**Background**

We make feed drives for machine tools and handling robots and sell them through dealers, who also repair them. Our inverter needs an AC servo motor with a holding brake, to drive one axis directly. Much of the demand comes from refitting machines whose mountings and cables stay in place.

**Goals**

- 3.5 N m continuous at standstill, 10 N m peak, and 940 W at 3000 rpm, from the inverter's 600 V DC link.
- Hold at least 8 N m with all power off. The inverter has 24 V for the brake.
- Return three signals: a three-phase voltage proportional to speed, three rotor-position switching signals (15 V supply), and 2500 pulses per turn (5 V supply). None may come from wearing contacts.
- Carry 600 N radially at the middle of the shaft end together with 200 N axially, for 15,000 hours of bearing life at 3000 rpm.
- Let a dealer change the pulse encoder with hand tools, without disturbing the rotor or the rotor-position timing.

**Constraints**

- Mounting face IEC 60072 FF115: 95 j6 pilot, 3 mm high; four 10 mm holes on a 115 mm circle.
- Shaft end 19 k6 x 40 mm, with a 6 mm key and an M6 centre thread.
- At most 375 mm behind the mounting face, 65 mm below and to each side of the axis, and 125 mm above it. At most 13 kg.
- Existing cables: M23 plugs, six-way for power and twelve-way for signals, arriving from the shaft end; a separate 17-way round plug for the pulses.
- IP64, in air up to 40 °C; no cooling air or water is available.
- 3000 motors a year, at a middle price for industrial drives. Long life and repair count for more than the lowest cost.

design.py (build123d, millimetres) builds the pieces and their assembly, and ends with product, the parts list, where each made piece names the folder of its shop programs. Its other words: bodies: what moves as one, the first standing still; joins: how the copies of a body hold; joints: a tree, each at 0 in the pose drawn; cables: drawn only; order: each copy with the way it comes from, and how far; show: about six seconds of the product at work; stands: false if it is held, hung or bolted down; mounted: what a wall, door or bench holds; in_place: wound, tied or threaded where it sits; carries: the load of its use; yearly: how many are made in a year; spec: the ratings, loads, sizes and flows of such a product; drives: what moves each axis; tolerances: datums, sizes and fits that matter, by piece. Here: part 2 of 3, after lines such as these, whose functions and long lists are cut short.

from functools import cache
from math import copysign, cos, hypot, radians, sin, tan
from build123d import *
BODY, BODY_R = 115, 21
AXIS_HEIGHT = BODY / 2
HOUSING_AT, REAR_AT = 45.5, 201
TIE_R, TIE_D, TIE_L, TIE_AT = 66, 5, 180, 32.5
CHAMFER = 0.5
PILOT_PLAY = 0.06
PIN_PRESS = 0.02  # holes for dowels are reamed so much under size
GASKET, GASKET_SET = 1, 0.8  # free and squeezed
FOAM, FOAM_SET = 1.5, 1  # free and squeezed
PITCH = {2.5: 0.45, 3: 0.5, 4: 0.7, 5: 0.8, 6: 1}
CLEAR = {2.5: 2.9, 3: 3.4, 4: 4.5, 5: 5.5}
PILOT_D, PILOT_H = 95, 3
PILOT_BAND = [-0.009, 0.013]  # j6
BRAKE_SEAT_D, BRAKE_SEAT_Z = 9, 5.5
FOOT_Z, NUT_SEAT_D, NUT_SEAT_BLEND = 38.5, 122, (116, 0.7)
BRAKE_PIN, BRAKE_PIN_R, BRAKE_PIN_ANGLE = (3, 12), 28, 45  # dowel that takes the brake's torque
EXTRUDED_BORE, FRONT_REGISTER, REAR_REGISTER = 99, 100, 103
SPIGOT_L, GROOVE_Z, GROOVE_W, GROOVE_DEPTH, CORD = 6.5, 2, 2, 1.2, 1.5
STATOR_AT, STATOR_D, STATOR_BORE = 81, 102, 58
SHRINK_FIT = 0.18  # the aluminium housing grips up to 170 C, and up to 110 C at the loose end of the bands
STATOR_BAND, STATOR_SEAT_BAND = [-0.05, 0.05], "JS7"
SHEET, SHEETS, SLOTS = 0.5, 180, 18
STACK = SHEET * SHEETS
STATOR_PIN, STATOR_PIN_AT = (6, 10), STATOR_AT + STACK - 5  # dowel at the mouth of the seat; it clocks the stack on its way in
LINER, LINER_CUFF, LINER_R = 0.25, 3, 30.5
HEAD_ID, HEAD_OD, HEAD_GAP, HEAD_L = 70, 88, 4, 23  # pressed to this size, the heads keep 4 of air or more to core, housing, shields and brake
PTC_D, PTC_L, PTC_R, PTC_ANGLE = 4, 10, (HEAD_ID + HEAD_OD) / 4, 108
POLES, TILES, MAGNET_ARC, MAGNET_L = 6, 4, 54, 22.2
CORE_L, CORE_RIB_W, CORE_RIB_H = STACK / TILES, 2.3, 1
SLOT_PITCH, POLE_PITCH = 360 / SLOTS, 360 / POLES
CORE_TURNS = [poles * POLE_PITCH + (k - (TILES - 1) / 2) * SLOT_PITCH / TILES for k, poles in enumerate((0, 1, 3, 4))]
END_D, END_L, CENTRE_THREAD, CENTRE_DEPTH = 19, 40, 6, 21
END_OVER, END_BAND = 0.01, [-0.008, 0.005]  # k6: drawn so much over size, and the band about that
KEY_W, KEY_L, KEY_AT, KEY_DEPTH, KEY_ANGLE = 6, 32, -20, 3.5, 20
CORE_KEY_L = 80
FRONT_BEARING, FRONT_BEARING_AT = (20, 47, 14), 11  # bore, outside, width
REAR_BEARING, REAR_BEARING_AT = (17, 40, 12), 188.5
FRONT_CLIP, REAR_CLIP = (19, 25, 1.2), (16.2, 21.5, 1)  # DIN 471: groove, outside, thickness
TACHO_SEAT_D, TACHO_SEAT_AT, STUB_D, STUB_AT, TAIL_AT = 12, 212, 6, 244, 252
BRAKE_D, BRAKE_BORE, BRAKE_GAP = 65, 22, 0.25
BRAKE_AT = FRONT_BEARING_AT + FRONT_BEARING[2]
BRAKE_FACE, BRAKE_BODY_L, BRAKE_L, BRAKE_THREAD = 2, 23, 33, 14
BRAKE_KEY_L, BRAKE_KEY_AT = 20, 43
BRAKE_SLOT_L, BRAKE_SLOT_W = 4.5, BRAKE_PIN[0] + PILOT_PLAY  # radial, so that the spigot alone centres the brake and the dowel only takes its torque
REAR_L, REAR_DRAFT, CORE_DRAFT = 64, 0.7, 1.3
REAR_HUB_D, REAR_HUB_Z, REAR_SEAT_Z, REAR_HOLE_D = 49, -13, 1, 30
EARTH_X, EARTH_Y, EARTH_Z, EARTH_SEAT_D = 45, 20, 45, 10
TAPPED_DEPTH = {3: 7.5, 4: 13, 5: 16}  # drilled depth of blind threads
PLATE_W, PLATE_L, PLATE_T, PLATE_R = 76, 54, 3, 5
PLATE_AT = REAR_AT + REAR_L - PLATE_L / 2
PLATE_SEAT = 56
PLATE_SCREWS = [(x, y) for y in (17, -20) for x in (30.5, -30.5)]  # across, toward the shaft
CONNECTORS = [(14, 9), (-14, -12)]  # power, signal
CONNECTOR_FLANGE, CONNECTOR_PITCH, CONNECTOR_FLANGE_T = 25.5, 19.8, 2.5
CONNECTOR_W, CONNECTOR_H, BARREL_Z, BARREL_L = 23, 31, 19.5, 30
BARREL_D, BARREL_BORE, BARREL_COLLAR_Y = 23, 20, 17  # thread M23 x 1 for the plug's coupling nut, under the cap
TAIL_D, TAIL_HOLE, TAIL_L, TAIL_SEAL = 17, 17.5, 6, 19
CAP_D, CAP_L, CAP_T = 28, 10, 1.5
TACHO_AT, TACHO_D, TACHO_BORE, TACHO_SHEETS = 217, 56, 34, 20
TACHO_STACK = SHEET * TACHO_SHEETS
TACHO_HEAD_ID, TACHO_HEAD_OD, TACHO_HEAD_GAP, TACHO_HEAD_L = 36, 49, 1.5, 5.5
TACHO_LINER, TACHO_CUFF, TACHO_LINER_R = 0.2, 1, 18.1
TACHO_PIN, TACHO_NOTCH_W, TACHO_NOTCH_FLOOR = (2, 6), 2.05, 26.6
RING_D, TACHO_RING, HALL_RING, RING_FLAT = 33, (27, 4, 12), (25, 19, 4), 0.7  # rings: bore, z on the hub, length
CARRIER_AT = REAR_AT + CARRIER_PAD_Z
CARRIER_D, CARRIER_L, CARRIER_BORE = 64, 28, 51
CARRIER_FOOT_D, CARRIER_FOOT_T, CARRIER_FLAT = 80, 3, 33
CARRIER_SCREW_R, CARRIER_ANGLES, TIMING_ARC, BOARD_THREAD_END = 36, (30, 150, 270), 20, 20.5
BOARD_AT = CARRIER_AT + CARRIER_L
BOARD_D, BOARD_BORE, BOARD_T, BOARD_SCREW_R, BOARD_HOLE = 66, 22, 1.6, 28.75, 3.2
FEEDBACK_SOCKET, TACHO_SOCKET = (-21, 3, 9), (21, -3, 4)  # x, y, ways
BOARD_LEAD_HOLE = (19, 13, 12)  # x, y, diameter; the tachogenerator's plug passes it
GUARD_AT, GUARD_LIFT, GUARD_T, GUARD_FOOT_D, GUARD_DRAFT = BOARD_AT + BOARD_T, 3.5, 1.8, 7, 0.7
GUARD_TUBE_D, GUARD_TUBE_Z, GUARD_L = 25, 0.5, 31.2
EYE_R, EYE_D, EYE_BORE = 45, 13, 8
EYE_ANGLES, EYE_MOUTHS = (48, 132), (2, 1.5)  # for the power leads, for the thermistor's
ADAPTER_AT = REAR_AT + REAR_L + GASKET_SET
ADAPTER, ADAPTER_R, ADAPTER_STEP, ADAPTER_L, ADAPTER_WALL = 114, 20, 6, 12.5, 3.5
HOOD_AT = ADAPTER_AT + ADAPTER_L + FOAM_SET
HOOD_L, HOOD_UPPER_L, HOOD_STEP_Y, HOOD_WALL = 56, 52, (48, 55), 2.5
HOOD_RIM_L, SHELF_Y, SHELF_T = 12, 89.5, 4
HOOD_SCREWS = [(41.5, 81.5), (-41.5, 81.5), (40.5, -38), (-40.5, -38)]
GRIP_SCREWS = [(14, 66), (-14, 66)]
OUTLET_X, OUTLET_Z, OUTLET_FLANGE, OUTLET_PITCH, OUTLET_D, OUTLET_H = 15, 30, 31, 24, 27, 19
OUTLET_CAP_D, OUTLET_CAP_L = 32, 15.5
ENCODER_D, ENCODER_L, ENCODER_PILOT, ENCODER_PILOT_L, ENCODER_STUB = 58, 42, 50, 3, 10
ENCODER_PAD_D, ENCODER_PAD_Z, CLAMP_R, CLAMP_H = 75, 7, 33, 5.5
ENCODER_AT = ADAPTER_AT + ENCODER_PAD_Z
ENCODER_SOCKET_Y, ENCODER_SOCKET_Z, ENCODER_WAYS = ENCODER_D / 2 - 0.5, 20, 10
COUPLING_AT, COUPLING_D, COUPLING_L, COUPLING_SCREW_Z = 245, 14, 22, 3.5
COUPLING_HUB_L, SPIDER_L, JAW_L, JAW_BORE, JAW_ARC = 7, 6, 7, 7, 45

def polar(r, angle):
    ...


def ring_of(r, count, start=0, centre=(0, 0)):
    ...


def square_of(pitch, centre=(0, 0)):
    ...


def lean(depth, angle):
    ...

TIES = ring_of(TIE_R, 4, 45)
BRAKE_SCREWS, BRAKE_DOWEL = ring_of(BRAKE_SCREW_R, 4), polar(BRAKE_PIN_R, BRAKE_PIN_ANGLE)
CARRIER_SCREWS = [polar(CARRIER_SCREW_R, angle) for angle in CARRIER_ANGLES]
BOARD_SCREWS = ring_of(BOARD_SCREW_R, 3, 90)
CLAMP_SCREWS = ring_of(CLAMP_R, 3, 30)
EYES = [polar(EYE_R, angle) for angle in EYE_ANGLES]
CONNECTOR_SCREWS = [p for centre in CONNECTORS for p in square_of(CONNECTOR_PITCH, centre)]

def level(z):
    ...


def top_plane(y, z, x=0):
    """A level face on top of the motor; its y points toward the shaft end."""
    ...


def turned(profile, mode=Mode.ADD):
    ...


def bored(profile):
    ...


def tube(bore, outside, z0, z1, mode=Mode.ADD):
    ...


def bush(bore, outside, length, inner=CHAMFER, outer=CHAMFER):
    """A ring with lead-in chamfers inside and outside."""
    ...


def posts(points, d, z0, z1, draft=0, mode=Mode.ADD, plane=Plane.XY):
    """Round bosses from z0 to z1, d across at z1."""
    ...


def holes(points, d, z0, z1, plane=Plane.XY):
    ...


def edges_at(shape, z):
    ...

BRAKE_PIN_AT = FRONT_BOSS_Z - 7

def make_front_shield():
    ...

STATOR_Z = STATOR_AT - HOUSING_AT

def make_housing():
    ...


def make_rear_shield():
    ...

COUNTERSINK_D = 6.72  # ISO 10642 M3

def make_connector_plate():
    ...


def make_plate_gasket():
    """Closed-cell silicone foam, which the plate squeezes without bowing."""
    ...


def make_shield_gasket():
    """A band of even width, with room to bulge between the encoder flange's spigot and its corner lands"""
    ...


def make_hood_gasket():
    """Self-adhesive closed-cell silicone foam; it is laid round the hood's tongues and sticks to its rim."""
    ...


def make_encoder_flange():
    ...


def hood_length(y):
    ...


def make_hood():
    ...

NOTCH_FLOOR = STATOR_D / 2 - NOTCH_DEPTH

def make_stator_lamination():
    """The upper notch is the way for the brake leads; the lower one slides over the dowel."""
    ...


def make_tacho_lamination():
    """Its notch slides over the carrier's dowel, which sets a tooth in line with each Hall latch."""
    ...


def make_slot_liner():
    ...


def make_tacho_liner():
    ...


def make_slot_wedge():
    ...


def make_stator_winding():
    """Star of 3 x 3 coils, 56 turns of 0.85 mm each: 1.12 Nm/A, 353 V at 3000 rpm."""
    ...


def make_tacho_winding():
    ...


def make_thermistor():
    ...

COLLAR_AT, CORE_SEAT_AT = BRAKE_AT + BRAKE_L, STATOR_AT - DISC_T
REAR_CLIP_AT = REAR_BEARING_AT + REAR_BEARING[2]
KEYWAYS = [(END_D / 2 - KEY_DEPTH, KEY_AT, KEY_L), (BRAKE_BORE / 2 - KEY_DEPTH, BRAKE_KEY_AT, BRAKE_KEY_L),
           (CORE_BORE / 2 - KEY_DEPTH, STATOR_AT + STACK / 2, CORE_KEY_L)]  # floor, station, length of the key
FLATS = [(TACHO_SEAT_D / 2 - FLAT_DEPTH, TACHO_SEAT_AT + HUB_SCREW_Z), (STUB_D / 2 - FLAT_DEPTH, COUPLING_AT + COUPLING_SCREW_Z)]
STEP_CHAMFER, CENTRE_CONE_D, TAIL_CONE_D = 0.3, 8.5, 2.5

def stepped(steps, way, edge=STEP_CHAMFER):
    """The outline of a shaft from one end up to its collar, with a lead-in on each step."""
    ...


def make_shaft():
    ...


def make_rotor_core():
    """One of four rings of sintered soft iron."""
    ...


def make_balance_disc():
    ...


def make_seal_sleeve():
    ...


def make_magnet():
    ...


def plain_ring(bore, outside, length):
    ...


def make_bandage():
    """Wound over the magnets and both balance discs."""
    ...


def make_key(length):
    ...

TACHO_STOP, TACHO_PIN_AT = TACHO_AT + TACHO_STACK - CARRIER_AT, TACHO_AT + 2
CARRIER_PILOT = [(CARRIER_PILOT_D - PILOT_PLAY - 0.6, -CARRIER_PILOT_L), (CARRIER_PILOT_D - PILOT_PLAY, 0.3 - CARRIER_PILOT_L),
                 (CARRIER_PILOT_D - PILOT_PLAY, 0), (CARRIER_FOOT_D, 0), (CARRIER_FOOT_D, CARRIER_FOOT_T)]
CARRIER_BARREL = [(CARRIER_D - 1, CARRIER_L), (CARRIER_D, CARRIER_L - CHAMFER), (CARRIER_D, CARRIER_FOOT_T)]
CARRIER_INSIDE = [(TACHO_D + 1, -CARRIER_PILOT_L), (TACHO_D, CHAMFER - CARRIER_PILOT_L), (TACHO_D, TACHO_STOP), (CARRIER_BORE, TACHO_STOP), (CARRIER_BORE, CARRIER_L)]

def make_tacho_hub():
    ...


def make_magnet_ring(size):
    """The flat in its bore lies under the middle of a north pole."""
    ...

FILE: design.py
def make_tacho_carrier():
    with BuildPart() as carrier:
        turned([*CARRIER_PILOT, *reversed(CARRIER_BARREL), *reversed(CARRIER_INSIDE)])
        with BuildSketch():
            with PolarLocations(0, len(CARRIER_ANGLES), CARRIER_ANGLES[0]):
                SlotArc(Edge.make_circle(CARRIER_SCREW_R, start_angle=-TIMING_ARC / 2, end_angle=TIMING_ARC / 2), CLEAR[3])
            with Locations((0, CARRIER_FLAT)):
                Rectangle(CARRIER_FOOT_D, CARRIER_FOOT_D, align=(Align.CENTER, Align.MIN))
        extrude(amount=CARRIER_FOOT_T, dir=(0, 0, 1), mode=Mode.SUBTRACT)
        holes(BOARD_SCREWS, 3, CARRIER_L, BOARD_THREAD_END)
        holes([(0, 0)], TACHO_PIN[0] - PIN_PRESS, 0, CARRIER_D, top_plane(0, TACHO_PIN_AT - CARRIER_AT))
    return carrier.part


def make_hall_board():
    with BuildPart() as board:
        tube(BOARD_BORE, BOARD_D, 0, BOARD_T)
        holes(BOARD_SCREWS, BOARD_HOLE, 0, BOARD_T)
        holes([BOARD_LEAD_HOLE[:2]], BOARD_LEAD_HOLE[2], 0, BOARD_T)
    return board.part


def make_lead_guard():
    """Covers the Hall board, shuts in hub and coupling up to the encoder's face, and holds the spare lead in two eyes."""
    with BuildPart() as guard:
        with BuildSketch(level(GUARD_LIFT)):
            Circle(BOARD_D / 2)
            for eye, angle, mouth in zip(EYES, EYE_ANGLES, EYE_MOUTHS):
                Rectangle(EYE_R, EYE_BORE + 1, angle, (Align.MIN, Align.CENTER))
                with Locations(eye):
                    Circle(EYE_D / 2)
                    Circle(EYE_BORE / 2, mode=Mode.SUBTRACT)
                    Rectangle(EYE_D, mouth, angle, (Align.MIN, Align.CENTER), Mode.SUBTRACT)
            for x, y, ways in (FEEDBACK_SOCKET, TACHO_SOCKET):
                with Locations((x, y)):
                    RectangleRounded(7, 2 * ways + 4.5, 1, mode=Mode.SUBTRACT)
            with Locations(BOARD_LEAD_HOLE[:2]):
                Circle(BOARD_LEAD_HOLE[2] / 2, mode=Mode.SUBTRACT)
        extrude(amount=GUARD_T)
        posts(BOARD_SCREWS, GUARD_FOOT_D, GUARD_LIFT, 0, 2)
        holes(BOARD_SCREWS, BOARD_HOLE, 0, GUARD_LIFT + GUARD_T)
        posts([(0, 0)], GUARD_TUBE_D, GUARD_LIFT, GUARD_TUBE_Z, 2)
        posts([(0, 0)], GUARD_TUBE_D - 2 * lean(GUARD_L - GUARD_LIFT, GUARD_DRAFT), GUARD_LIFT, GUARD_L, GUARD_DRAFT)
        bored([(BOARD_BORE, 0), (BOARD_BORE - 2 * lean(GUARD_L, GUARD_DRAFT), GUARD_L)])
    return guard.part


PLUG_H = 8


def make_plug(ways):
    """JST PH housing with its polarising rib."""
    with BuildPart() as plug:
        with BuildSketch(level(1.5)):
            Rectangle(3.5, 2 * ways + 0.9)
            with Locations((2, 0)):
                Rectangle(0.5, 2 * ways - 3)
        extrude(amount=4.5)
        with BuildSketch(level(6)):
            Rectangle(4.5, 2 * ways + 1.9)
        extrude(amount=PLUG_H - 6)
    return plug.part


def make_socket(ways):
    with BuildPart() as socket:
        Box(4.5, 2 * ways + 1.9, 6, align=(Align.CENTER, Align.CENTER, Align.MIN))
        add(make_plug(ways), mode=Mode.SUBTRACT)
    return socket.part


# Bought units

def make_brake_body():
    """Yoke with coil and magnets; its spigot clamps the front bearing's outer ring."""
    face, pilot = BRAKE_FACE, FRONT_BEARING[1] - PILOT_PLAY
    with BuildPart() as body:
        turned([(40, 0), (pilot - 1, 0), (pilot, CHAMFER), (pilot, face), (BRAKE_D - 1, face), (BRAKE_D, face + CHAMFER), (BRAKE_D, BRAKE_BODY_L),
                (57, BRAKE_BODY_L), (57, BRAKE_BODY_L - 2), (44, BRAKE_BODY_L - 2), (44, BRAKE_BODY_L), (34, BRAKE_BODY_L), (34, face), (40, face)])
        holes(BRAKE_SCREWS, 4, face, BRAKE_THREAD)
        with BuildSketch(level(face)):
            with Locations(BRAKE_DOWEL):
                SlotOverall(BRAKE_SLOT_L, BRAKE_SLOT_W, rotation=BRAKE_PIN_ANGLE)
        extrude(amount=BRAKE_PIN[1] / 2, mode=Mode.SUBTRACT)
    return body.part


def make_brake_armature():
    """Keyed hub, flat spring and armature plate, drawn released."""
    plate = BRAKE_BODY_L + BRAKE_GAP
    with BuildPart() as armature:
        turned([(BRAKE_BORE, 0), (28, 0), (28, 3), (33, 3), (33, plate + 4.5), (46, plate + 4.5), (46, plate + 4), (36, plate + 4), (36, plate), (BRAKE_D, plate),
                (BRAKE_D, plate + 4), (54, plate + 4), (54, plate + 4.5), (56, plate + 4.5), (56, BRAKE_L), (BRAKE_BORE + 1.2, BRAKE_L), (BRAKE_BORE, BRAKE_L - 0.6)])
        with BuildSketch(level(5)):
            Rectangle(KEY_W + 0.03, KEYWAYS[1][0] + KEY_W + 0.3, align=(Align.CENTER, Align.MIN))
        extrude(amount=BRAKE_L, mode=Mode.SUBTRACT)
    return armature.part


def ring_split(size):
    return round(size[0] + 0.32 * (size[1] - size[0]), 1)


def ball_track(size, play=0):
    """The ring that a bearing's balls sweep."""
    bore, outside, width = size
    return Solid.make_torus((bore + outside) / 4 - 0.8, 0.15 * (outside - bore) + play, level(width / 2))


def make_inner_ring(size):
    with BuildPart() as ring:
        bush(size[0], ring_split(size), size[2], 0.6, 0)
        add(ball_track(size, 0.03), mode=Mode.SUBTRACT)
    return ring.part


def make_outer_ring(size):
    """With its seals and the row of balls in one"""
    with BuildPart() as ring:
        bush(ring_split(size) + 0.2, size[1], size[2], 0, 0.6)
        add(ball_track(size))
    return ring.part


def make_circlip(size):
    groove, outside, thickness = size
    with BuildPart() as clip:
        with BuildSketch():
            Circle(outside / 2)
            with Locations((3, -outside / 2), (-3, -outside / 2)):
                Circle(1.9)
                Circle(0.8, mode=Mode.SUBTRACT)
            Circle(groove / 2, mode=Mode.SUBTRACT)
            Rectangle(2.4, outside, align=(Align.CENTER, Align.MAX), mode=Mode.SUBTRACT)
        extrude(amount=thickness)
    return clip.part


WAVE_ROOM, WAVE_PRELOAD, WAVE_T = REAR_AT + REAR_SEAT_Z - REAR_CLIP_AT, 0.3, 0.4


def make_wave_washer():
    """Presses with 55 N when fitted; drawn near that height"""
    swing = (WAVE_ROOM + WAVE_PRELOAD - WAVE_T) / 2
    rims = [Edge.make_spline([Vector(*polar(d / 2, a), swing * cos(radians(3 * a)) - WAVE_T / 2) for a in range(0, 360, 15)], periodic=True) for d in (33, 39.5)]
    with BuildPart() as washer:
        add(Solid.extrude(Face.make_surface_from_curves(*rims), (0, 0, WAVE_T)))
    return washer.part


def make_o_ring(register):
    with BuildPart() as ring:
        Torus((register - CORD) / 2, CORD / 2)
    return ring.part


def make_encoder():
    socket = make_socket(ENCODER_WAYS)
    with BuildPart() as case:
        pilot = ENCODER_PILOT - PILOT_PLAY
        turned([(STUB_D + 0.04, -ENCODER_PILOT_L), (pilot - 1, -ENCODER_PILOT_L), (pilot, CHAMFER - ENCODER_PILOT_L), (pilot, 0), (ENCODER_D, 0), (ENCODER_D, 3), (52, 3), (52, 6),
                (ENCODER_D, 6), (ENCODER_D, ENCODER_L - 2), (ENCODER_D - 4, ENCODER_L), (0, ENCODER_L), (0, 20), (STUB_D + 0.04, 20)])
        add(top_plane(ENCODER_SOCKET_Y, ENCODER_SOCKET_Z) * socket)
    return case.part


def make_encoder_shaft():
    with BuildPart() as shaft:
        tip = -ENCODER_PILOT_L - ENCODER_STUB
        turned([(0, tip), *stepped([(STUB_D - 0.02, tip)], 1), (STUB_D - 0.02, 19.9), (0, 19.9)])
        with BuildSketch(top_plane(FLATS[1][0], tip)):
            Rectangle(STUB_D, 2 * ENCODER_STUB - 2)
        extrude(amount=1, mode=Mode.SUBTRACT)
    return shaft.part


COUPLING_SCREWS = (COUPLING_SCREW_Z, COUPLING_L - COUPLING_SCREW_Z)


def jaw_sections(count):
    with BuildSketch() as jaws:
        with PolarLocations(0, count, 45):
            Polygon(polar(1, -JAW_ARC / 2), polar(COUPLING_D, -JAW_ARC / 2), polar(COUPLING_D, JAW_ARC / 2), polar(1, JAW_ARC / 2), align=None)
        Circle(COUPLING_D / 2, mode=Mode.INTERSECT)
        Circle(JAW_BORE / 2, mode=Mode.SUBTRACT)
    return jaws.sketch


def make_coupling():
    """A hub of the jaw coupling; each is screwed to its shaft before the two are plugged together."""
    with BuildPart() as hub:
        bush(STUB_D, COUPLING_D, COUPLING_HUB_L, STEP_CHAMFER, 0)
        extrude(level(COUPLING_HUB_L) * jaw_sections(2), JAW_L)
        chamfer(edges_at(hub, COUPLING_HUB_L + JAW_L), CHAMFER)
        holes([(0, 0)], 3, 0, COUPLING_D, top_plane(0, COUPLING_SCREW_Z))
    return hub.part


def make_coupling_spider():
    """The jaws squeeze its legs; drawn as fitted"""
    with BuildPart() as spider:
        posts([(0, 0)], COUPLING_D, 0, SPIDER_L)
        extrude(jaw_sections(4), SPIDER_L, mode=Mode.SUBTRACT)
    return spider.part


def make_encoder_clamp():
    """Its heel is 0.2 lower than the encoder's flange, so that the lip bears first."""
    with BuildPart() as clamp:
        turned([(3.2, 0.2), (7.6, 0.2), (7.6, 3), (12, 3), (12, CLAMP_H), (3.2, CLAMP_H)])
    return clamp.part


GRIP_T = 2


def make_cable_grip():
    """Squeezes the 4 mm cable to 3.5 against the wall of the encoder flange."""
    with BuildPart() as grip:
        with BuildSketch():
            SlotCenterToCenter(2 * GRIP_SCREWS[0][0], 9)
        extrude(amount=GRIP_T)
        holes([(x, 0) for x, _ in GRIP_SCREWS], CLEAR[4], 0, GRIP_T)
        holes([(0, -1.6)], 4.2, -5, 5, Plane.XZ)
    return grip.part


LUG_T, LUG_L, LUG_ANGLE, TOOTHED_T = 0.8, 14, 110, 0.5
LUG_AT = REAR_AT + EARTH_Z + TOOTHED_T


def make_toothed_washer():
    with BuildPart() as washer:
        tube(4.3, 8, 0, TOOTHED_T)
        holes(ring_of(3.9, 8, 22.5), 1.6, 0, TOOTHED_T)
    return washer.part


def make_earth_lug():
    with BuildPart() as lug:
        with BuildSketch():
            Circle(4)
            Rectangle(3, LUG_L, align=(Align.CENTER, Align.MIN))
            Circle(4.3 / 2, mode=Mode.SUBTRACT)
        extrude(amount=LUG_T)
        posts([(0, 2.2)], 4, -7, -LUG_L, plane=Plane.XZ)
    return lug.part


def connector_flange(side, pitch, screw):
    """Square flange with its O-ring groove, and the insulator that reaches through the wall under it."""
    with BuildSketch() as flange:
        RectangleRounded(side, side, 3)
    extrude(flange.sketch, CONNECTOR_FLANGE_T)
    holes(square_of(pitch), CLEAR[screw], 0, CONNECTOR_FLANGE_T)
    tube(TAIL_SEAL, TAIL_SEAL + 2 * GROOVE_W, 0, GROOVE_DEPTH, Mode.SUBTRACT)
    turned([(0, -TAIL_L), (TAIL_D - 1, -TAIL_L), (TAIL_D, CHAMFER - TAIL_L), (TAIL_D, 0), (0, 0)])


POWER_PINS, SIGNAL_PINS, OUTLET_PINS = ring_of(5.5, 6), ring_of(6.2, 9) + ring_of(2.3, 3), ring_of(7, 11) + ring_of(3.4, 6)


def make_angled_connector(pins, pin_d):
    mouth = Plane((0, 0, BARREL_Z), x_dir=(1, 0, 0), z_dir=(0, 1, 0))
    with BuildPart() as connector:
        connector_flange(CONNECTOR_FLANGE, CONNECTOR_PITCH, 2.5)
        with BuildSketch(level(CONNECTOR_FLANGE_T)):
            Rectangle(CONNECTOR_W, CONNECTOR_W)
            with Locations(*square_of(CONNECTOR_W + 4)):
                Circle(8.2, mode=Mode.SUBTRACT)
        extrude(amount=CONNECTOR_H - CONNECTOR_FLANGE_T)
        chamfer(edges_at(connector, CONNECTOR_H), 0.4)
        posts([(0, 0)], BARREL_D - 2, 5, 14, plane=mouth)
        posts([(0, 0)], BARREL_D + 2, 13, BARREL_COLLAR_Y, plane=mouth)
        posts([(0, 0)], BARREL_D, BARREL_COLLAR_Y, BARREL_L, plane=mouth)
        posts([(0, 0)], CAP_D - 1, BARREL_COLLAR_Y, BARREL_L + CAP_T - CAP_L - 2, plane=mouth)
        holes(square_of(CONNECTOR_PITCH), 5.6, CONNECTOR_FLANGE_T, CONNECTOR_H)
        holes([(0, 0)], BARREL_BORE, BARREL_L, BARREL_L - 13, mouth)
        posts([(0, -BARREL_BORE / 2)], 2.5, BARREL_L - 13, BARREL_L - 1, plane=mouth)  # key
        posts(pins, pin_d, BARREL_L - 13, BARREL_L - 4, plane=mouth)
        posts(pins, pin_d + 0.6, -TAIL_L, -TAIL_L - 2)  # crimp barrels
    return connector.part


def make_outlet():
    with BuildPart() as outlet:
        connector_flange(OUTLET_FLANGE, OUTLET_PITCH, 3)
        posts([(0, 0)], OUTLET_D, CONNECTOR_FLANGE_T, OUTLET_H)
        holes([(0, 0)], OUTLET_D - 4, OUTLET_H, OUTLET_H - 13)
        posts([(0, OUTLET_D / 2 - 2)], 2.5, OUTLET_H - 13, OUTLET_H - 1)  # key
        posts(OUTLET_PINS, 1, OUTLET_H - 13, OUTLET_H - 4)
        posts([(0, 0)], TAIL_D - 2, -TAIL_L, -2 * TAIL_L)  # potted joints
    return outlet.part


def make_cap(bore, outside, length, draft, radius):
    with BuildPart() as cap:
        posts([(0, 0)], outside - 2 * lean(length, draft), CAP_T - length, CAP_T, draft)
        fillet(edges_at(cap, CAP_T), radius)
        holes([(0, 0)], bore - 0.06, 0, -length)
    return cap.part


# Standard fasteners

def hex_socket(flats, z, depth):
    with BuildSketch(level(z)) as socket:
        RegularPolygon(flats / 2, 6, major_radius=False)
    extrude(socket.sketch, -depth, mode=Mode.SUBTRACT)


def shank(d, length):
    return [(0, -length), (0.76 * d, -length), (d, 0.12 * d - length)]


def make_cap_screw(d, length):
    head, flats = {3: (5.5, 2.5), 4: (7, 3)}[d]
    with BuildPart() as screw:
        turned([*shank(d, length), (d, 0), (head, 0), (head, 0.9 * d), (0.9 * head, d), (0, d)])
        hex_socket(flats, d, 0.55 * d)
    return screw.part


def make_pan_screw(d, length):
    head, height = {2.5: (5, 2.1), 3: (5.6, 2.4)}[d]
    with BuildPart() as screw:
        turned([*shank(d, length), (d, 0), (head, 0), (head, height), (0, height)])
        fillet(edges_at(screw, height), 0.55 * height)
        with BuildSketch(level(height)):
            Rectangle(d, 0.6)
            Rectangle(0.6, d)
        extrude(amount=-0.6 * height, mode=Mode.SUBTRACT)
    return screw.part


def make_plate_screw():
    with BuildPart() as screw:
        turned([*shank(3, 8), (3, (3 - COUNTERSINK_D) / 2), (COUNTERSINK_D, 0), (0, 0)])
        hex_socket(2, 0, 1.3)
    return screw.part


def make_set_screw(d, length):
    with BuildPart() as screw:
        turned([*shank(d, length), (d, 0), (0, 0)])
        hex_socket(d / 2, 0, 1.5)
    return screw.part


def make_dowel(d, length):
    with BuildPart() as dowel:
        posts([(0, 0)], d, 0, length)
        chamfer(edges_at(dowel, 0) + edges_at(dowel, length), 0.1 * d)
    return dowel.part


def make_tie_rod():
    with BuildPart() as rod:
        turned([*shank(TIE_D, TIE_L), (TIE_D, -CHAMFER), (TIE_D - 1, 0), (0, 0)])
    return rod.part


def make_tie_nut():
    with BuildPart() as nut:
        with BuildSketch():
            RegularPolygon(4, 6, major_radius=False)
        extrude(amount=4.7)
        turned([(TIE_D, 0), (7.8, 0), (9.4, 0.5), (9.4, 4.2), (7.8, 4.7), (TIE_D, 4.7)], Mode.INTERSECT)
    return nut.part


# Places in the product

MOTOR = Location(Plane((0, 0, AXIS_HEIGHT), x_dir=(0, -1, 0), z_dir=(-1, 0, 0)))
ROTOR = MOTOR * Rot(0, 0, -KEY_ANGLE)
PLATE_TOP = PLATE_SEAT + PLATE_T
SQUEEZE = (GASKET - GASKET_SET) / 2
TILE_PLACES = [(STATOR_AT + k * CORE_L + (CORE_L - MAGNET_L) / 2, 90 + turn + pole * POLE_PITCH)  # station, angle of the tile's middle
               for k, turn in enumerate(CORE_TURNS) for pole in range(POLES)]
FORWARD = Rot(180, 0, 0)
WASHER_M3, SEALING_RING = (3.2, 7, 0.5), (4.2, 7.9, 1)


def fixed(station, x=0, y=0, turn=0):
    return MOTOR * Pos(x, y, station) * Rot(0, 0, turn)


def turning(station, turn=0):
    return ROTOR * Pos(0, 0, station) * Rot(0, 0, turn)


def upright(y, station, x=0, frame=MOTOR):
    return frame * Location(top_plane(y, station, x))


def point(x, y, station):
    return [-station, -x, AXIS_HEIGHT + y]


if __name__ == "__main__":
    stator_sheet, tacho_sheet, liner, wedge = make_stator_lamination(), make_tacho_lamination(), make_slot_liner(), make_slot_wedge()
    magnet, disc, tie_rod, tie_nut, clamp = make_magnet(), make_balance_disc(), make_tie_rod(), make_tie_nut(), make_encoder_clamp()
    dust_cap, plate_screw, coupling_screw = make_cap(BARREL_D, CAP_D, CAP_L, 1, 0.6), make_plate_screw(), make_set_screw(3, 4)
    core, tacho_liner, coupling, toothed_washer = make_rotor_core(), make_tacho_liner(), make_coupling(), make_toothed_washer()
    m3x10, m4x6, m4x10, m4x16, m4x30, m4x60, m4x65 = (make_cap_screw(*size) for size in ((3, 10), (4, 6), (4, 10), (4, 16), (4, 30), (4, 60), (4, 65)))
    pan_m25, pan_m3, pan_m3x12 = (make_pan_screw(*size) for size in ((2.5, 5), (3, 6), (3, 12)))
    washer, sealing_ring = plain_ring(*WASHER_M3), plain_ring(*SEALING_RING)
    on_plate, on_shelf = upright(PLATE_TOP, PLATE_AT), upright(SHELF_Y, HOOD_AT + OUTLET_Z, OUTLET_X)
    connector_seats, tail_seal = [*[on_plate * Pos(*p) for p in CONNECTORS], on_shelf], make_o_ring(TAIL_SEAL + 2 * CORD)
    sealed_heads = [*[fixed(HOOD_AT + hood_length(y), x, y) for x, y in HOOD_SCREWS], *[fixed(BRAKE_SEAT_Z, *p) * FORWARD for p in BRAKE_SCREWS],
                    *[fixed(ADAPTER_AT + ADAPTER_STEP, *p) for p in TIES]]
    assembly = Compound(children=[
        fixed(HOUSING_AT) * make_housing(),  # Housing-1
        fixed(0) * make_front_shield(),  # Front shield-1
        fixed(REAR_AT) * make_rear_shield(),  # Rear shield-1
        fixed(HOUSING_AT + GROOVE_Z + GROOVE_W / 2) * make_o_ring(FRONT_REGISTER),  # Front O-ring-1
        fixed(REAR_AT - GROOVE_Z - GROOVE_W / 2) * make_o_ring(REAR_REGISTER),  # Rear O-ring-1
        *[fixed(TIE_AT, *p) * FORWARD * tie_rod for p in TIES],  # Tie rod
        *[fixed(FOOT_Z, *p) * FORWARD * tie_nut for p in TIES],  # Tie nut
        *[fixed(STATOR_AT + k * SHEET) * stator_sheet for k in range(SHEETS)],  # Stator lamination
        *[fixed(STATOR_AT - LINER_CUFF, turn=k * SLOT_PITCH) * liner for k in range(SLOTS)],  # Slot liner
        *[fixed(STATOR_AT - LINER_CUFF, turn=k * SLOT_PITCH) * wedge for k in range(SLOTS)],  # Slot wedge
        fixed(STATOR_AT) * make_stator_winding(),  # Stator winding-1
        fixed(STATOR_AT + STACK + HEAD_L - PTC_L, *polar(PTC_R, PTC_ANGLE)) * make_thermistor(),  # Thermistor-1
        upright(-BODY / 2, STATOR_PIN_AT) * make_dowel(*STATOR_PIN),  # Stator dowel-1
        turning(0) * make_shaft(),  # Shaft-1
        upright(*KEYWAYS[0][:2], frame=ROTOR) * make_key(KEY_L),  # Shaft key-1
        upright(*KEYWAYS[1][:2], frame=ROTOR) * make_key(BRAKE_KEY_L),  # Brake key-1
        upright(*KEYWAYS[2][:2], frame=ROTOR) * make_key(CORE_KEY_L),  # Core key-1
        *[turning(STATOR_AT + k * CORE_L, turn) * core for k, turn in enumerate(CORE_TURNS)],  # Rotor core
        *[turning(z) * disc for z in (CORE_SEAT_AT, STATOR_AT + STACK)],  # Balance disc
        *[turning(station, angle - MAGNET_ARC / 2) * magnet for station, angle in TILE_PLACES],  # Magnet
        turning(CORE_SEAT_AT) * make_bandage(),  # Bandage-1
        turning(0) * make_seal_sleeve(),  # Seal sleeve-1
        turning(FRONT_BEARING_AT - FRONT_CLIP[2]) * make_circlip(FRONT_CLIP),  # Front circlip-1
        turning(FRONT_BEARING_AT) * make_inner_ring(FRONT_BEARING),  # Front bearing inner-1
        fixed(FRONT_BEARING_AT) * make_outer_ring(FRONT_BEARING),  # Front bearing outer-1
        turning(REAR_BEARING_AT) * make_inner_ring(REAR_BEARING),  # Rear bearing inner-1
        fixed(REAR_BEARING_AT) * make_outer_ring(REAR_BEARING),  # Rear bearing outer-1
        turning(REAR_CLIP_AT) * make_circlip(REAR_CLIP),  # Rear circlip-1
        fixed(REAR_CLIP_AT + WAVE_ROOM / 2) * make_wave_washer(),  # Wave washer-1
        fixed(BRAKE_AT) * make_brake_body(),  # Brake body-1
        turning(BRAKE_AT) * make_brake_armature(),  # Brake armature-1
        fixed(BRAKE_PIN_AT, *BRAKE_DOWEL) * make_dowel(*BRAKE_PIN),  # Brake dowel-1
        *[fixed(BRAKE_SEAT_Z - SEALING_RING[2], *p) * FORWARD * m4x30 for p in BRAKE_SCREWS],  # Brake screw
        turning(TACHO_SEAT_AT) * make_tacho_hub(),  # Tacho hub-1
        upright(FLATS[0][0] + 4, FLATS[0][1], frame=ROTOR) * make_set_screw(4, 4),  # Hub screw-1
        turning(TACHO_SEAT_AT + TACHO_RING[1]) * make_magnet_ring(TACHO_RING),  # Tacho magnet ring-1
        turning(TACHO_SEAT_AT + HALL_RING[1]) * make_magnet_ring(HALL_RING),  # Hall magnet ring-1
        fixed(CARRIER_AT) * make_tacho_carrier(),  # Tacho carrier-1
        *[fixed(TACHO_AT + k * SHEET) * tacho_sheet for k in range(TACHO_SHEETS)],  # Tacho lamination
        upright(TACHO_NOTCH_FLOOR + 0.2, TACHO_PIN_AT) * make_dowel(*TACHO_PIN),  # Tacho dowel-1
        *[fixed(TACHO_AT - TACHO_CUFF, turn=k * SLOT_PITCH) * tacho_liner for k in range(SLOTS)],  # Tacho liner
        fixed(TACHO_AT) * make_tacho_winding(),  # Tacho winding-1
        *[fixed(CARRIER_AT + CARRIER_FOOT_T, *p) * washer for p in CARRIER_SCREWS],  # Carrier washer
        *[fixed(CARRIER_AT + CARRIER_FOOT_T + WASHER_M3[2], *p) * m3x10 for p in CARRIER_SCREWS],  # Carrier screw
        fixed(BOARD_AT) * make_hall_board(),  # Hall board-1
        fixed(GUARD_AT) * make_lead_guard(),  # Lead guard-1
        *[fixed(GUARD_AT + GUARD_LIFT + GUARD_T, *p) * pan_m3x12 for p in BOARD_SCREWS],  # Board screw
        fixed(BOARD_AT + BOARD_T, *FEEDBACK_SOCKET[:2]) * make_socket(FEEDBACK_SOCKET[2]),  # Feedback socket-1
        fixed(BOARD_AT + BOARD_T, *FEEDBACK_SOCKET[:2]) * make_plug(FEEDBACK_SOCKET[2]),  # Feedback plug-1
        fixed(BOARD_AT + BOARD_T, *TACHO_SOCKET[:2]) * make_socket(TACHO_SOCKET[2]),  # Tacho socket-1
        fixed(BOARD_AT + BOARD_T, *TACHO_SOCKET[:2]) * make_plug(TACHO_SOCKET[2]),  # Tacho plug-1
        fixed(LUG_AT, EARTH_X, EARTH_Y, LUG_ANGLE - 90) * make_earth_lug(),  # Earth lug-1
        *[fixed(z, EARTH_X, EARTH_Y) * toothed_washer for z in (LUG_AT - TOOTHED_T, LUG_AT + LUG_T)],  # Toothed washer
        fixed(LUG_AT + LUG_T + TOOTHED_T, EARTH_X, EARTH_Y) * m4x10,  # Earth screw-1
        upright(PLATE_SEAT - (FOAM + FOAM_SET) / 2, PLATE_AT) * make_plate_gasket(),  # Plate gasket-1
        upright(PLATE_SEAT, PLATE_AT) * make_connector_plate(),  # Connector plate-1
        *[on_plate * Pos(*p) * plate_screw for p in PLATE_SCREWS],  # Plate screw
        *[place * Pos(0, 0, GROOVE_DEPTH / 2) * tail_seal for place in connector_seats],  # Connector O-ring
        on_plate * Pos(*CONNECTORS[0]) * make_angled_connector(POWER_PINS, 2),  # Power connector-1
        on_plate * Pos(*CONNECTORS[1]) * make_angled_connector(SIGNAL_PINS, 1),  # Signal connector-1
        *[on_plate * Pos(*p, CONNECTOR_FLANGE_T) * pan_m25 for p in CONNECTOR_SCREWS],  # Connector screw
        *[on_plate * Pos(x, y + BARREL_L, BARREL_Z) * Rot(-90, 0, 0) * dust_cap for x, y in CONNECTORS],  # Connector cap
        fixed(REAR_AT + REAR_L - SQUEEZE) * make_shield_gasket(),  # Shield gasket-1
        fixed(ADAPTER_AT) * make_encoder_flange(),  # Encoder flange-1
        *[fixed(ADAPTER_AT + ADAPTER_STEP + SEALING_RING[2], *p) * m4x16 for p in TIES],  # Flange screw

        fixed(ENCODER_AT) * make_encoder(),  # Encoder-1
        turning(ENCODER_AT) * make_encoder_shaft(),  # Encoder shaft-1
        upright(ENCODER_SOCKET_Y, ENCODER_AT + ENCODER_SOCKET_Z) * make_plug(ENCODER_WAYS),  # Encoder plug-1
        turning(COUPLING_AT) * coupling,  # Coupling-1
        turning(COUPLING_AT + COUPLING_L) * Rot(0, 180, 0) * coupling,  # Coupling-2
        turning(COUPLING_AT + (COUPLING_L - SPIDER_L) / 2) * make_coupling_spider(),  # Coupling spider-1
        *[upright(FLATS[1][0] + 4, COUPLING_AT + z, frame=ROTOR) * coupling_screw for z in COUPLING_SCREWS],  # Coupling screw
        *[fixed(ENCODER_AT, *p) * clamp for p in CLAMP_SCREWS],  # Encoder clamp
        *[fixed(ENCODER_AT + CLAMP_H, *p) * m3x10 for p in CLAMP_SCREWS],  # Clamp screw
        fixed(ADAPTER_AT + ADAPTER_L, 0, GRIP_SCREWS[0][1]) * make_cable_grip(),  # Cable grip-1
        *[fixed(ADAPTER_AT + ADAPTER_L + GRIP_T, *p) * m4x6 for p in GRIP_SCREWS],  # Grip screw
        fixed(HOOD_AT - (FOAM + FOAM_SET) / 2) * make_hood_gasket(),  # Hood gasket-1
        fixed(HOOD_AT) * make_hood(),  # Hood-1
        *[place * sealing_ring for place in sealed_heads],  # Sealing ring
        *[fixed(HOOD_AT + HOOD_UPPER_L + SEALING_RING[2], *p) * m4x60 for p in HOOD_SCREWS[:2]],  # Upper hood screw
        *[fixed(HOOD_AT + HOOD_L + SEALING_RING[2], *p) * m4x65 for p in HOOD_SCREWS[2:]],  # Lower hood screw
        on_shelf * make_outlet(),  # Encoder connector-1
        *[on_shelf * Pos(*p, CONNECTOR_FLANGE_T) * pan_m3 for p in square_of(OUTLET_PITCH)],  # Outlet screw
        on_shelf * Pos(0, 0, OUTLET_H) * make_cap(OUTLET_D, OUTLET_CAP_D, OUTLET_CAP_L, 3, 1.5),  # Outlet cap-1
    ])


def copies(name, count):
    return [f"{name}-{k + 1}" for k in range(count)]


def made(name, material, finish, **more):
    return {name: {"folder": name.lower().replace(" ", "_"), "material": material, "finish": finish, **more}}


def bought(name, material, finish, grams, **more):
    return {"bought": name, "material": material, "finish": finish, "grams": grams, **more}


def tapped(d, start, end):
    return {"male": False, "d": d, "pitch": PITCH[d], "from": start, "to": end}


def put(names, way, travel):
    return {"put": [names] if isinstance(names, str) else names, "from": way, "travel": travel}


def lead(d, colour, *way):
    """A lead through points (x, y, station, direction)."""
    return {"d": d, "finish": f"{colour} plastic", "through": [["stator", point(x, y, station), toward] for x, y, station, toward in way]}


FRONT, BACK, UP, DOWN, NEAR, FAR = [1, 0, 0], [-1, 0, 0], [0, 0, 1], [0, 0, -1], [0, -1, 0], [0, 1, 0]


def outward(angle):
    x, y = polar(1, angle)
    return [0, -x, y]


def through_eye(place, pin, y, station):
    """The spare length of a power lead: back through the guard's eye, a half turn behind the station, and forward at height y to its contact."""
    (ex, ey), (x, _, contact) = ring_of(2.4, 5, 30, EYES[0])[place], POWER[pin]
    span = hypot(x - ex, y - ey)
    return [(ex, ey, BOARD_AT, BACK), (ex, ey, station, BACK), ((ex + x) / 2, (ey + y) / 2, station + span / 2, [0, (ex - x) / span, (y - ey) / span]),
            (x, y, station, FRONT), (x, y, contact + CRIMP_Y - y, FRONT), (*POWER[pin], UP)]


KEY_SIDE = outward(90 - KEY_ANGLE)
PAINT = "#3f474a paint"
BRAKE = "permanent-magnet holding brake 24 V 15 W 9 Nm, 65 mm, hub bored 22, slotted dowel hole, leads in 4 kV glass-silicone sleeves"
ENCODER = "incremental encoder 58 mm, synchro flange, 6 mm shaft, 2500 lines, 5 V 0.5 W, JST PH header"
SEALED_6204, SEALED_6203 = (f"deep-groove ball bearing {size}-2RS C3, sealed and greased for life" for size in (6204, 6203))
STATOR_SHEETS, TACHO_CORE, MAGNETS = copies("Stator lamination", SHEETS), copies("Tacho lamination", TACHO_SHEETS), copies("Magnet", POLES * TILES)
LINERS, WEDGES, TACHO_LINERS = (copies(name, SLOTS) for name in ("Slot liner", "Slot wedge", "Tacho liner"))
CORES, SEALING_RINGS = copies("Rotor core", TILES), copies("Sealing ring", 12)
HEAD_END, PLUG_TOP, CRIMP_Y = STATOR_AT + STACK + HEAD_L, BOARD_AT + BOARD_T + PLUG_H, PLATE_TOP - TAIL_L - 2
POWER = [(CONNECTORS[0][0] + x, CRIMP_Y, PLATE_AT - CONNECTORS[0][1] - y) for x, y in POWER_PINS]
SIGNAL = [(CONNECTORS[1][0] + x, CRIMP_Y, PLATE_AT - CONNECTORS[1][1] - y) for x, y in SIGNAL_PINS + [(0, 0)]]
NOTCH_Y, GRIP_AT, OUTLET_AT = NOTCH_FLOOR + 1.5, ADAPTER_AT + ADAPTER_L - 1.25, HOOD_AT + OUTLET_Z
PTC_X, PTC_Y = polar(PTC_R, PTC_ANGLE)

product = {
    "name": "Brushless AC servo motor with holding brake",
    "yearly": 3000,
    "pieces": {
        **made("Housing", "aluminium 6063-T6", PAINT),
        **made("Front shield", "aluminium A356", PAINT),
        **made("Rear shield", "aluminium A356", PAINT, threads=[tapped(TIE_D, [*p, 0], [*p, TAPPED_DEPTH[TIE_D] - 2.5]) for p in TIES]),
        **made("Encoder flange", "aluminium A380", PAINT),
        **made("Hood", "aluminium A380", PAINT),
        **made("Connector plate", "aluminium 5052-H32", PAINT),
        **made("Plate gasket", "foam", "black rubber"),  # closed-cell silicone
        **made("Shield gasket", "rubber FKM", "black rubber"),
        **made("Hood gasket", "foam", "black rubber"),  # closed-cell silicone
        **made("Stator lamination", "electrical steel M400-50A", "steel"),  # EN 10106, insulated with bonding varnish on both sides
        **made("Tacho lamination", "electrical steel M400-50A", "steel"),  # EN 10106, insulated with bonding varnish on both sides
        **made("Shaft", "steel C45", "steel"),
        **made("Rotor core", "sintered steel", "steel"),
        **made("Balance disc", "aluminium 6061-T6", "aluminium"),
        **made("Seal sleeve", "stainless steel 420", "stainless steel"),
        **made("Tacho hub", "free-cutting steel 11SMnPb30", "steel"),
        **made("Tacho carrier", "aluminium 6061-T6", "aluminium"),
        **made("Hall board", "FR4", "green plastic"),
        **made("Lead guard", "PBT-GF30 V0", "black plastic"),
        "Stator winding": bought("enamelled copper wire 0.85 mm class F, wound in place and impregnated", "copper", "copper", 930),
        "Tacho winding": bought("enamelled copper wire 0.14 mm class F, wound in place and impregnated", "copper", "copper", 35),
        "Slot liner": bought("aramid paper slot liner 0.25 mm, creased", "aramid paper", "white plastic", 0.7),
        "Slot wedge": bought("aramid laminate slot wedge 0.35 mm, formed to a U", "aramid paper", "#c9b27c plastic", 0.4),
        "Tacho liner": bought("aramid paper slot liner 0.2 mm, creased", "aramid paper", "white plastic", 0.04),
        "Thermistor": bought("PTC thermistor 150 C, DIN 44081, bead and leads with reinforced insulation for 4 kV", "ceramic", "blue plastic", 0.4),
        # the tiles are bonded and bandaged unmagnetised; the finished rotor is magnetised in a fixture that its keyway clocks
        "Magnet": bought(f"samarium-cobalt arc magnet R25.2 x 3 x {MAGNET_L}, 54 degrees", "samarium-cobalt", "nickel", 14),
        "Bandage": bought("glass fibre banding tape 10 x 0.15, resin impregnated, two layers", "glass fibre", "#c8a050 plastic", 10),
        "Tacho magnet ring": bought("bonded ring magnet 33 x 27 x 12 with a flat in the bore, six poles, radial", "samarium-cobalt", "dark grey plastic", 23),
        "Hall magnet ring": bought("ring magnet 33 x 25 x 4 with a flat in the bore, six poles, axial", "ferrite", "dark grey plastic", 7),
        "Front bearing inner": bought(SEALED_6204, "steel", "steel", 32),
        "Front bearing outer": bought(SEALED_6204, "steel", "steel", 76),
        "Rear bearing inner": bought(SEALED_6203, "steel", "steel", 20),
        "Rear bearing outer": bought(SEALED_6203, "steel", "steel", 46),
        "Front circlip": bought("circlip DIN 471 20 x 1.2", "spring steel", "blackened steel", 1.5, flexible=True),
        "Rear circlip": bought("circlip DIN 471 17 x 1", "spring steel", "blackened steel", 1, flexible=True),
        "Wave washer": bought("wave washer 39.5 x 33 x 0.4, free height 3, for a 40 mm bore", "spring steel", "blackened steel", 1.2, flexible=True),
        "Shaft key": bought("parallel key DIN 6885 A 6 x 6 x 32", "steel C45", "steel", 8.6),
        "Brake key": bought("parallel key DIN 6885 A 6 x 6 x 20", "steel C45", "steel", 5.2),
        "Core key": bought("parallel key DIN 6885 A 6 x 6 x 80", "steel C45", "steel", 22),
        "Stator dowel": {"bought": "ISO2338 6x10", "finish": PAINT},
        "Brake dowel": {"bought": "ISO2338 3x12"},
        "Tacho dowel": {"bought": "ISO2338 2x6"},
        "Front O-ring": {"bought": "ORING 97x1.5", "material": "rubber FKM"},
        "Rear O-ring": {"bought": "ORING 100x1.5", "material": "rubber FKM"},
        "Connector O-ring": {"bought": "ORING 19x1.5", "material": "rubber FKM"},
        "Brake body": bought(BRAKE, "steel", "zinc steel", 400, threads=[tapped(4, [*p, BRAKE_FACE], [*p, BRAKE_THREAD]) for p in BRAKE_SCREWS]),
        "Brake armature": bought(BRAKE, "steel", "blackened steel", 255),
        "Encoder": bought(ENCODER, "aluminium", "aluminium", 240),
        "Encoder shaft": bought(ENCODER, "stainless steel", "stainless steel", 10),
        "Encoder plug": bought("JST PH plug PHR-10", "PA6", "white plastic", 0.5),
        "Coupling": bought("hub of a backlash-free jaw coupling 14 x 22, bore 6", "aluminium", "aluminium", 3,
                           threads=[tapped(3, [0, COUPLING_D / 2, COUPLING_SCREW_Z], [0, STUB_D / 2, COUPLING_SCREW_Z])]),
        "Coupling spider": bought("spider of a jaw coupling 14, for 120 C", "polyester elastomer", "yellow plastic", 0.7),
        "Encoder clamp": bought("synchro flange clamp 12 x 5.5", "steel", "zinc steel", 3),
        "Power connector": bought("M23 angled flange connector, 6 pins, 630 V 20 A, IP67", "zinc", PAINT, 95),
        "Signal connector": bought("M23 angled flange connector, 12 pins, IP67", "zinc", PAINT, 90),
        "Encoder connector": bought("round flange connector, 17 pins, IP67", "zinc", PAINT, 40),
        "Connector cap": bought("push-on protective cap 23", "LDPE", "#3f474a plastic", 2),
        "Outlet cap": bought("push-on protective cap 27", "LDPE", "#3f474a plastic", 3),
        "Feedback socket": bought("JST PH socket B9B-PH-K", "PA6", "white plastic", 0.5),
        "Feedback plug": bought("JST PH plug PHR-9", "PA6", "white plastic", 0.5),
        "Tacho socket": bought("JST PH socket B4B-PH-K", "PA6", "white plastic", 0.3),
        "Tacho plug": bought("JST PH plug PHR-4", "PA6", "white plastic", 0.3),
        "Earth lug": bought("ring terminal DIN 46234 4-2.5", "copper", "tin", 1),
        "Cable grip": bought("strain relief cable clamp bar, holes 28 apart", "PA6", "black plastic", 1),
        "Tie rod": {"bought": "ROD M5x180", "finish": "blackened steel"},
        "Tie nut": {"bought": "ISO4032 M5", "finish": "blackened steel"},
        "Brake screw": {"bought": "ISO4762 M4x30", "finish": "zinc steel"},
        "Hub screw": {"bought": "ISO4026 M4x4"},
        "Coupling screw": {"bought": "ISO4026 M3x4"},
        "Carrier washer": {"bought": "ISO7089 M3"},
        "Carrier screw": {"bought": "ISO4762 M3x10"},
        "Board screw": {"bought": "ISO7045 M3x12"},
        "Toothed washer": bought("toothed lock washer DIN 6797 A 4.3", "spring steel", "zinc steel", 0.1),
        "Earth screw": {"bought": "ISO4762 M4x10"},
        "Plate screw": {"bought": "ISO10642 M3x8", "finish": PAINT},
        "Connector screw": {"bought": "ISO7045 M2.5x5", "finish": PAINT},
        "Flange screw": {"bought": "ISO4762 M4x16", "finish": "blackened steel"},
        "Clamp screw": {"bought": "ISO4762 M3x10"},
        "Grip screw": {"bought": "ISO4762 M4x6", "finish": "blackened steel"},
        "Sealing ring": bought("bonded sealing washer M4, steel ring with an FKM lip", "steel", "blackened steel", 0.2),
        "Upper hood screw": {"bought": "ISO4762 M4x60", "finish": PAINT},
        "Lower hood screw": {"bought": "ISO4762 M4x65", "finish": PAINT},
        "Outlet screw": {"bought": "ISO7045 M3x6", "finish": PAINT},
    },
    "tolerances": {
        "Shaft": {"features": [{"at": [(END_D + END_OVER) / 2, 0, KEY_AT], "size": END_BAND}]},
        "Front shield": {"features": [{"at": [PILOT_D / 2, 0, -PILOT_H / 2], "size": PILOT_BAND}]},
        "Housing": {"features": [{"at": [(STATOR_D - SHRINK_FIT) / 2, 0, STATOR_Z + STACK / 2], "size": STATOR_SEAT_BAND}]},
        "Stator lamination": {"features": [{"at": [STATOR_D / 2, 0, SHEET / 2], "size": STATOR_BAND}]},
    },
    "bodies": {
        "stator": ["Housing-1"],
        "rotor": ["Shaft-1", "Shaft key-1", "Brake key-1", "Core key-1", *CORES, *copies("Balance disc", 2), *MAGNETS, "Bandage-1", "Seal sleeve-1",
                  "Front circlip-1", "Front bearing inner-1", "Rear bearing inner-1", "Rear circlip-1", "Brake armature-1", "Tacho hub-1", "Hub screw-1",
                  "Tacho magnet ring-1", "Hall magnet ring-1", *copies("Coupling", 2), "Coupling spider-1", *copies("Coupling screw", 2), "Encoder shaft-1"],
    },
    # All threads but the earth screw's are set with anaerobic compound. It locks them, and seals the four that lead
    # into the sealed room: grip screws and upper hood screws. It is not listed as a join
    "joins": [
        *[[a, b, "glue"] for core in (STATOR_SHEETS, TACHO_CORE) for a, b in zip(core, core[1:])],  # baked bonding varnish
        *[[sheet, "Housing-1", "press"] for sheet in STATOR_SHEETS],  # shrunk in at 180 C, with 0.2 of play
        *[[sheet, "Tacho carrier-1", "glue"] for sheet in TACHO_CORE],
        *[[name, "Stator winding-1", "glue"] for name in (*LINERS, "Thermistor-1")],  # impregnating resin
        *[[wedge, liner, "glue"] for wedge, liner in zip(WEDGES, LINERS)],
        *[[name, STATOR_SHEETS[0], "glue"] for name in LINERS],
        *[[name, other, "glue"] for name in TACHO_LINERS for other in ("Tacho winding-1", TACHO_CORE[0])],
        *[[name, CORES[k // POLES], "glue"] for k, name in enumerate(MAGNETS)],
        *[["Bandage-1", name, "glue"] for name in (*MAGNETS, *copies("Balance disc", 2))],
        # core rings and discs are shrunk on; the keys sit tight in their keyways
        *[[name, "Shaft-1", "press"] for name in (*CORES, *copies("Balance disc", 2), "Seal sleeve-1", "Shaft key-1", "Brake key-1", "Core key-1",
                                                  "Front bearing inner-1", "Rear bearing inner-1")],
        ["Stator dowel-1", "Housing-1", "press"], ["Brake dowel-1", "Front shield-1", "press"], ["Tacho dowel-1", "Tacho carrier-1", "press"],
        *[["Coupling spider-1", hub, "press"] for hub in copies("Coupling", 2)],
        *[[clamp, "Encoder-1", "clamp"] for clamp in copies("Encoder clamp", 3)],
        ["Hood gasket-1", "Hood-1", "glue"],
        ["Front circlip-1", "Shaft-1", "snap"], ["Rear circlip-1", "Shaft-1", "snap"],
        ["Tacho magnet ring-1", "Tacho hub-1", "glue"], ["Hall magnet ring-1", "Tacho hub-1", "glue"],
        ["Feedback socket-1", "Hall board-1", "solder"], ["Tacho socket-1", "Hall board-1", "solder"],
        ["Feedback plug-1", "Feedback socket-1", "press"], ["Tacho plug-1", "Tacho socket-1", "press"], ["Encoder plug-1", "Encoder-1", "press"],
        # the soft caps stretch by 0.4 over the connectors' threads and are drawn as fitted
        ["Connector cap-1", "Power connector-1", "press"], ["Connector cap-2", "Signal connector-1", "press"], ["Outlet cap-1", "Encoder connector-1", "press"],
    ],
    "joints": [{"name": "shaft", "type": "hinge", "on": "stator", "moves": "rotor", "at": point(0, 0, FRONT_BEARING_AT + FRONT_BEARING[2] / 2), "axis": FRONT}],
    # rated: the continuous torque at standstill, which falls to 3.0 N m at 3000 rpm
    "drives": [{"joint": "shaft", "by": ["Stator winding-1", "Rotor core-1"], "rated": 3.5, "peak": 10, "speed": 3000 * 6, "brake": True}],
    # Supplies, all from the inverter's cabinet, which has their fuses, the brake's varistor and the stop circuit that cuts phases and brake:
    #   phases U, V, W   600 V link, 3.1 A, 9 A peak   power connector to the winding, 1.5 mm2
    #   earth            power connector to the lug in the rear shield, 1.5 mm2; housing, shields, plate, flange and hood meet on bare, masked faces
    #   brake            24 V, 0.63 A                  power connector through the stator's notch to the coil, 0.5 mm2, each lead sleeved from end to end
    #   thermistor       inverter's trip input         signal connector to the winding head, each lead sleeved from end to end
    #   Hall latches     15 V, 60 mA                   signal connector to the feedback plug, nine cores, four of them the tachogenerator's
    #   tachogenerator   three phases and star point   its winding to the tacho plug
    #   pulse encoder    5 V, 0.1 A                    encoder connector, under the cable grip, to the encoder plug, which passes the hood's hole
    # Phase, brake and thermistor leads come with their crimped contacts, which click into the keyed M23 inserts while the plate lies aside.
    # Their spare length is then pressed into the guard's eyes through the open rear. The encoder's loop lets the hood stand aside.
    "cables": [
        *[lead(2.4, colour, (*polar(PTC_R, angle), HEAD_END, BACK), (*polar(PTC_R, angle), CARRIER_AT, BACK), *through_eye(*way))
          for colour, angle, way in (("red", 62, (4, 3, 39, 249)), ("white", 66, (0, 1, 38, 252)), ("blue", 70, (3, 2, 38, 248)))],
        lead(2.4, "green", (*POWER[0], DOWN), (26, 42, 235, [-0.7, -0.7, 0]), (34.5, 40.5, 244.5, [-0.6, -0.68, -0.42]),
             (EARTH_X + polar(LUG_L, LUG_ANGLE)[0], EARTH_Y + polar(LUG_L, LUG_ANGLE)[1], LUG_AT + 2.2, outward(LUG_ANGLE + 180))),
        *[lead(2.4, colour, (x, BRAKE_D / 2, BRAKE_AT + 12, UP), (x, 44.5, HOUSING_AT + 4, BACK), (x, NOTCH_Y, STATOR_AT - 10, BACK),
               (x, NOTCH_Y, STATOR_AT + STACK + 2, BACK), (x + 3, 46.2, HEAD_END - 3, BACK), (x + 6, 44, REAR_AT + 3, BACK), *through_eye(*way))
          for colour, x, way in (("red", 1.3, (1, 4, 43.5, 246)), ("black", -1.3, (2, 5, 43.5, 246)))],
        *[lead(1.8, "blue", (PTC_X + x, PTC_Y, HEAD_END + 1, BACK), (PTC_X + x, PTC_Y, CARRIER_AT, BACK), (EYES[1][0] + x, EYES[1][1], BOARD_AT, BACK),
               (EYES[1][0] + x, EYES[1][1], PLUG_TOP - 3, BACK), (-18, 24, PLUG_TOP + 6 - x, NEAR), (SIGNAL[pin][0], 34, SIGNAL[pin][2], UP), (*SIGNAL[pin], UP))
          for x, pin in ((1, 1), (-1, 0))],
        lead(3, "grey", (*FEEDBACK_SOCKET[:2], PLUG_TOP, BACK), (FEEDBACK_SOCKET[0], 16, PLUG_TOP + 13, UP), (*SIGNAL[-1], UP)),
        *[lead(0.9, colour, (x, y, TACHO_AT + TACHO_STACK + TACHO_HEAD_L, BACK), (x, y, PLUG_TOP, BACK),
               (x + 1, (y + TACHO_SOCKET[1] + 3) / 2 - way, PLUG_TOP + 6 + 1.5 * way, DOWN), (TACHO_SOCKET[0], TACHO_SOCKET[1] + 3 - 2 * way, PLUG_TOP, FRONT))
          for way, (colour, (x, y)) in enumerate(zip(("black", "red", "white", "blue"), ring_of(0.8, 4, 270, (17.5, 12))))],
        lead(4, "black", (0, ENCODER_SOCKET_Y + PLUG_H, ENCODER_AT + ENCODER_SOCKET_Z, UP), (0, GRIP_SCREWS[0][1] - 4, GRIP_AT, UP), (0, GRIP_SCREWS[0][1] + 1, GRIP_AT, UP),
             (-2, SHELF_Y - 9, GRIP_AT + 14, BACK), (-20, 76, OUTLET_AT, FAR), (-36, 60, OUTLET_AT, DOWN), (-20, 44, OUTLET_AT, NEAR),
             (OUTLET_X - 18, 44, OUTLET_AT, NEAR), (OUTLET_X, 62, OUTLET_AT, UP), (OUTLET_X, SHELF_Y - 2 * TAIL_L, OUTLET_AT, UP)),
    ],
    "order": [
        {"put": ["Housing-1"]}, put("Stator dowel-1", DOWN, 12),
        {"group": "wound stator", "steps": [
            {"put": STATOR_SHEETS[:1]}, *[put(sheet, BACK, 2) for sheet in STATOR_SHEETS[1:]],
            put(LINERS, BACK, 110), {"put": ["Stator winding-1"], "in_place": "wound"}, put(WEDGES, BACK, 130), put("Thermistor-1", BACK, 15)]},
        put("@wound stator", BACK, 160),
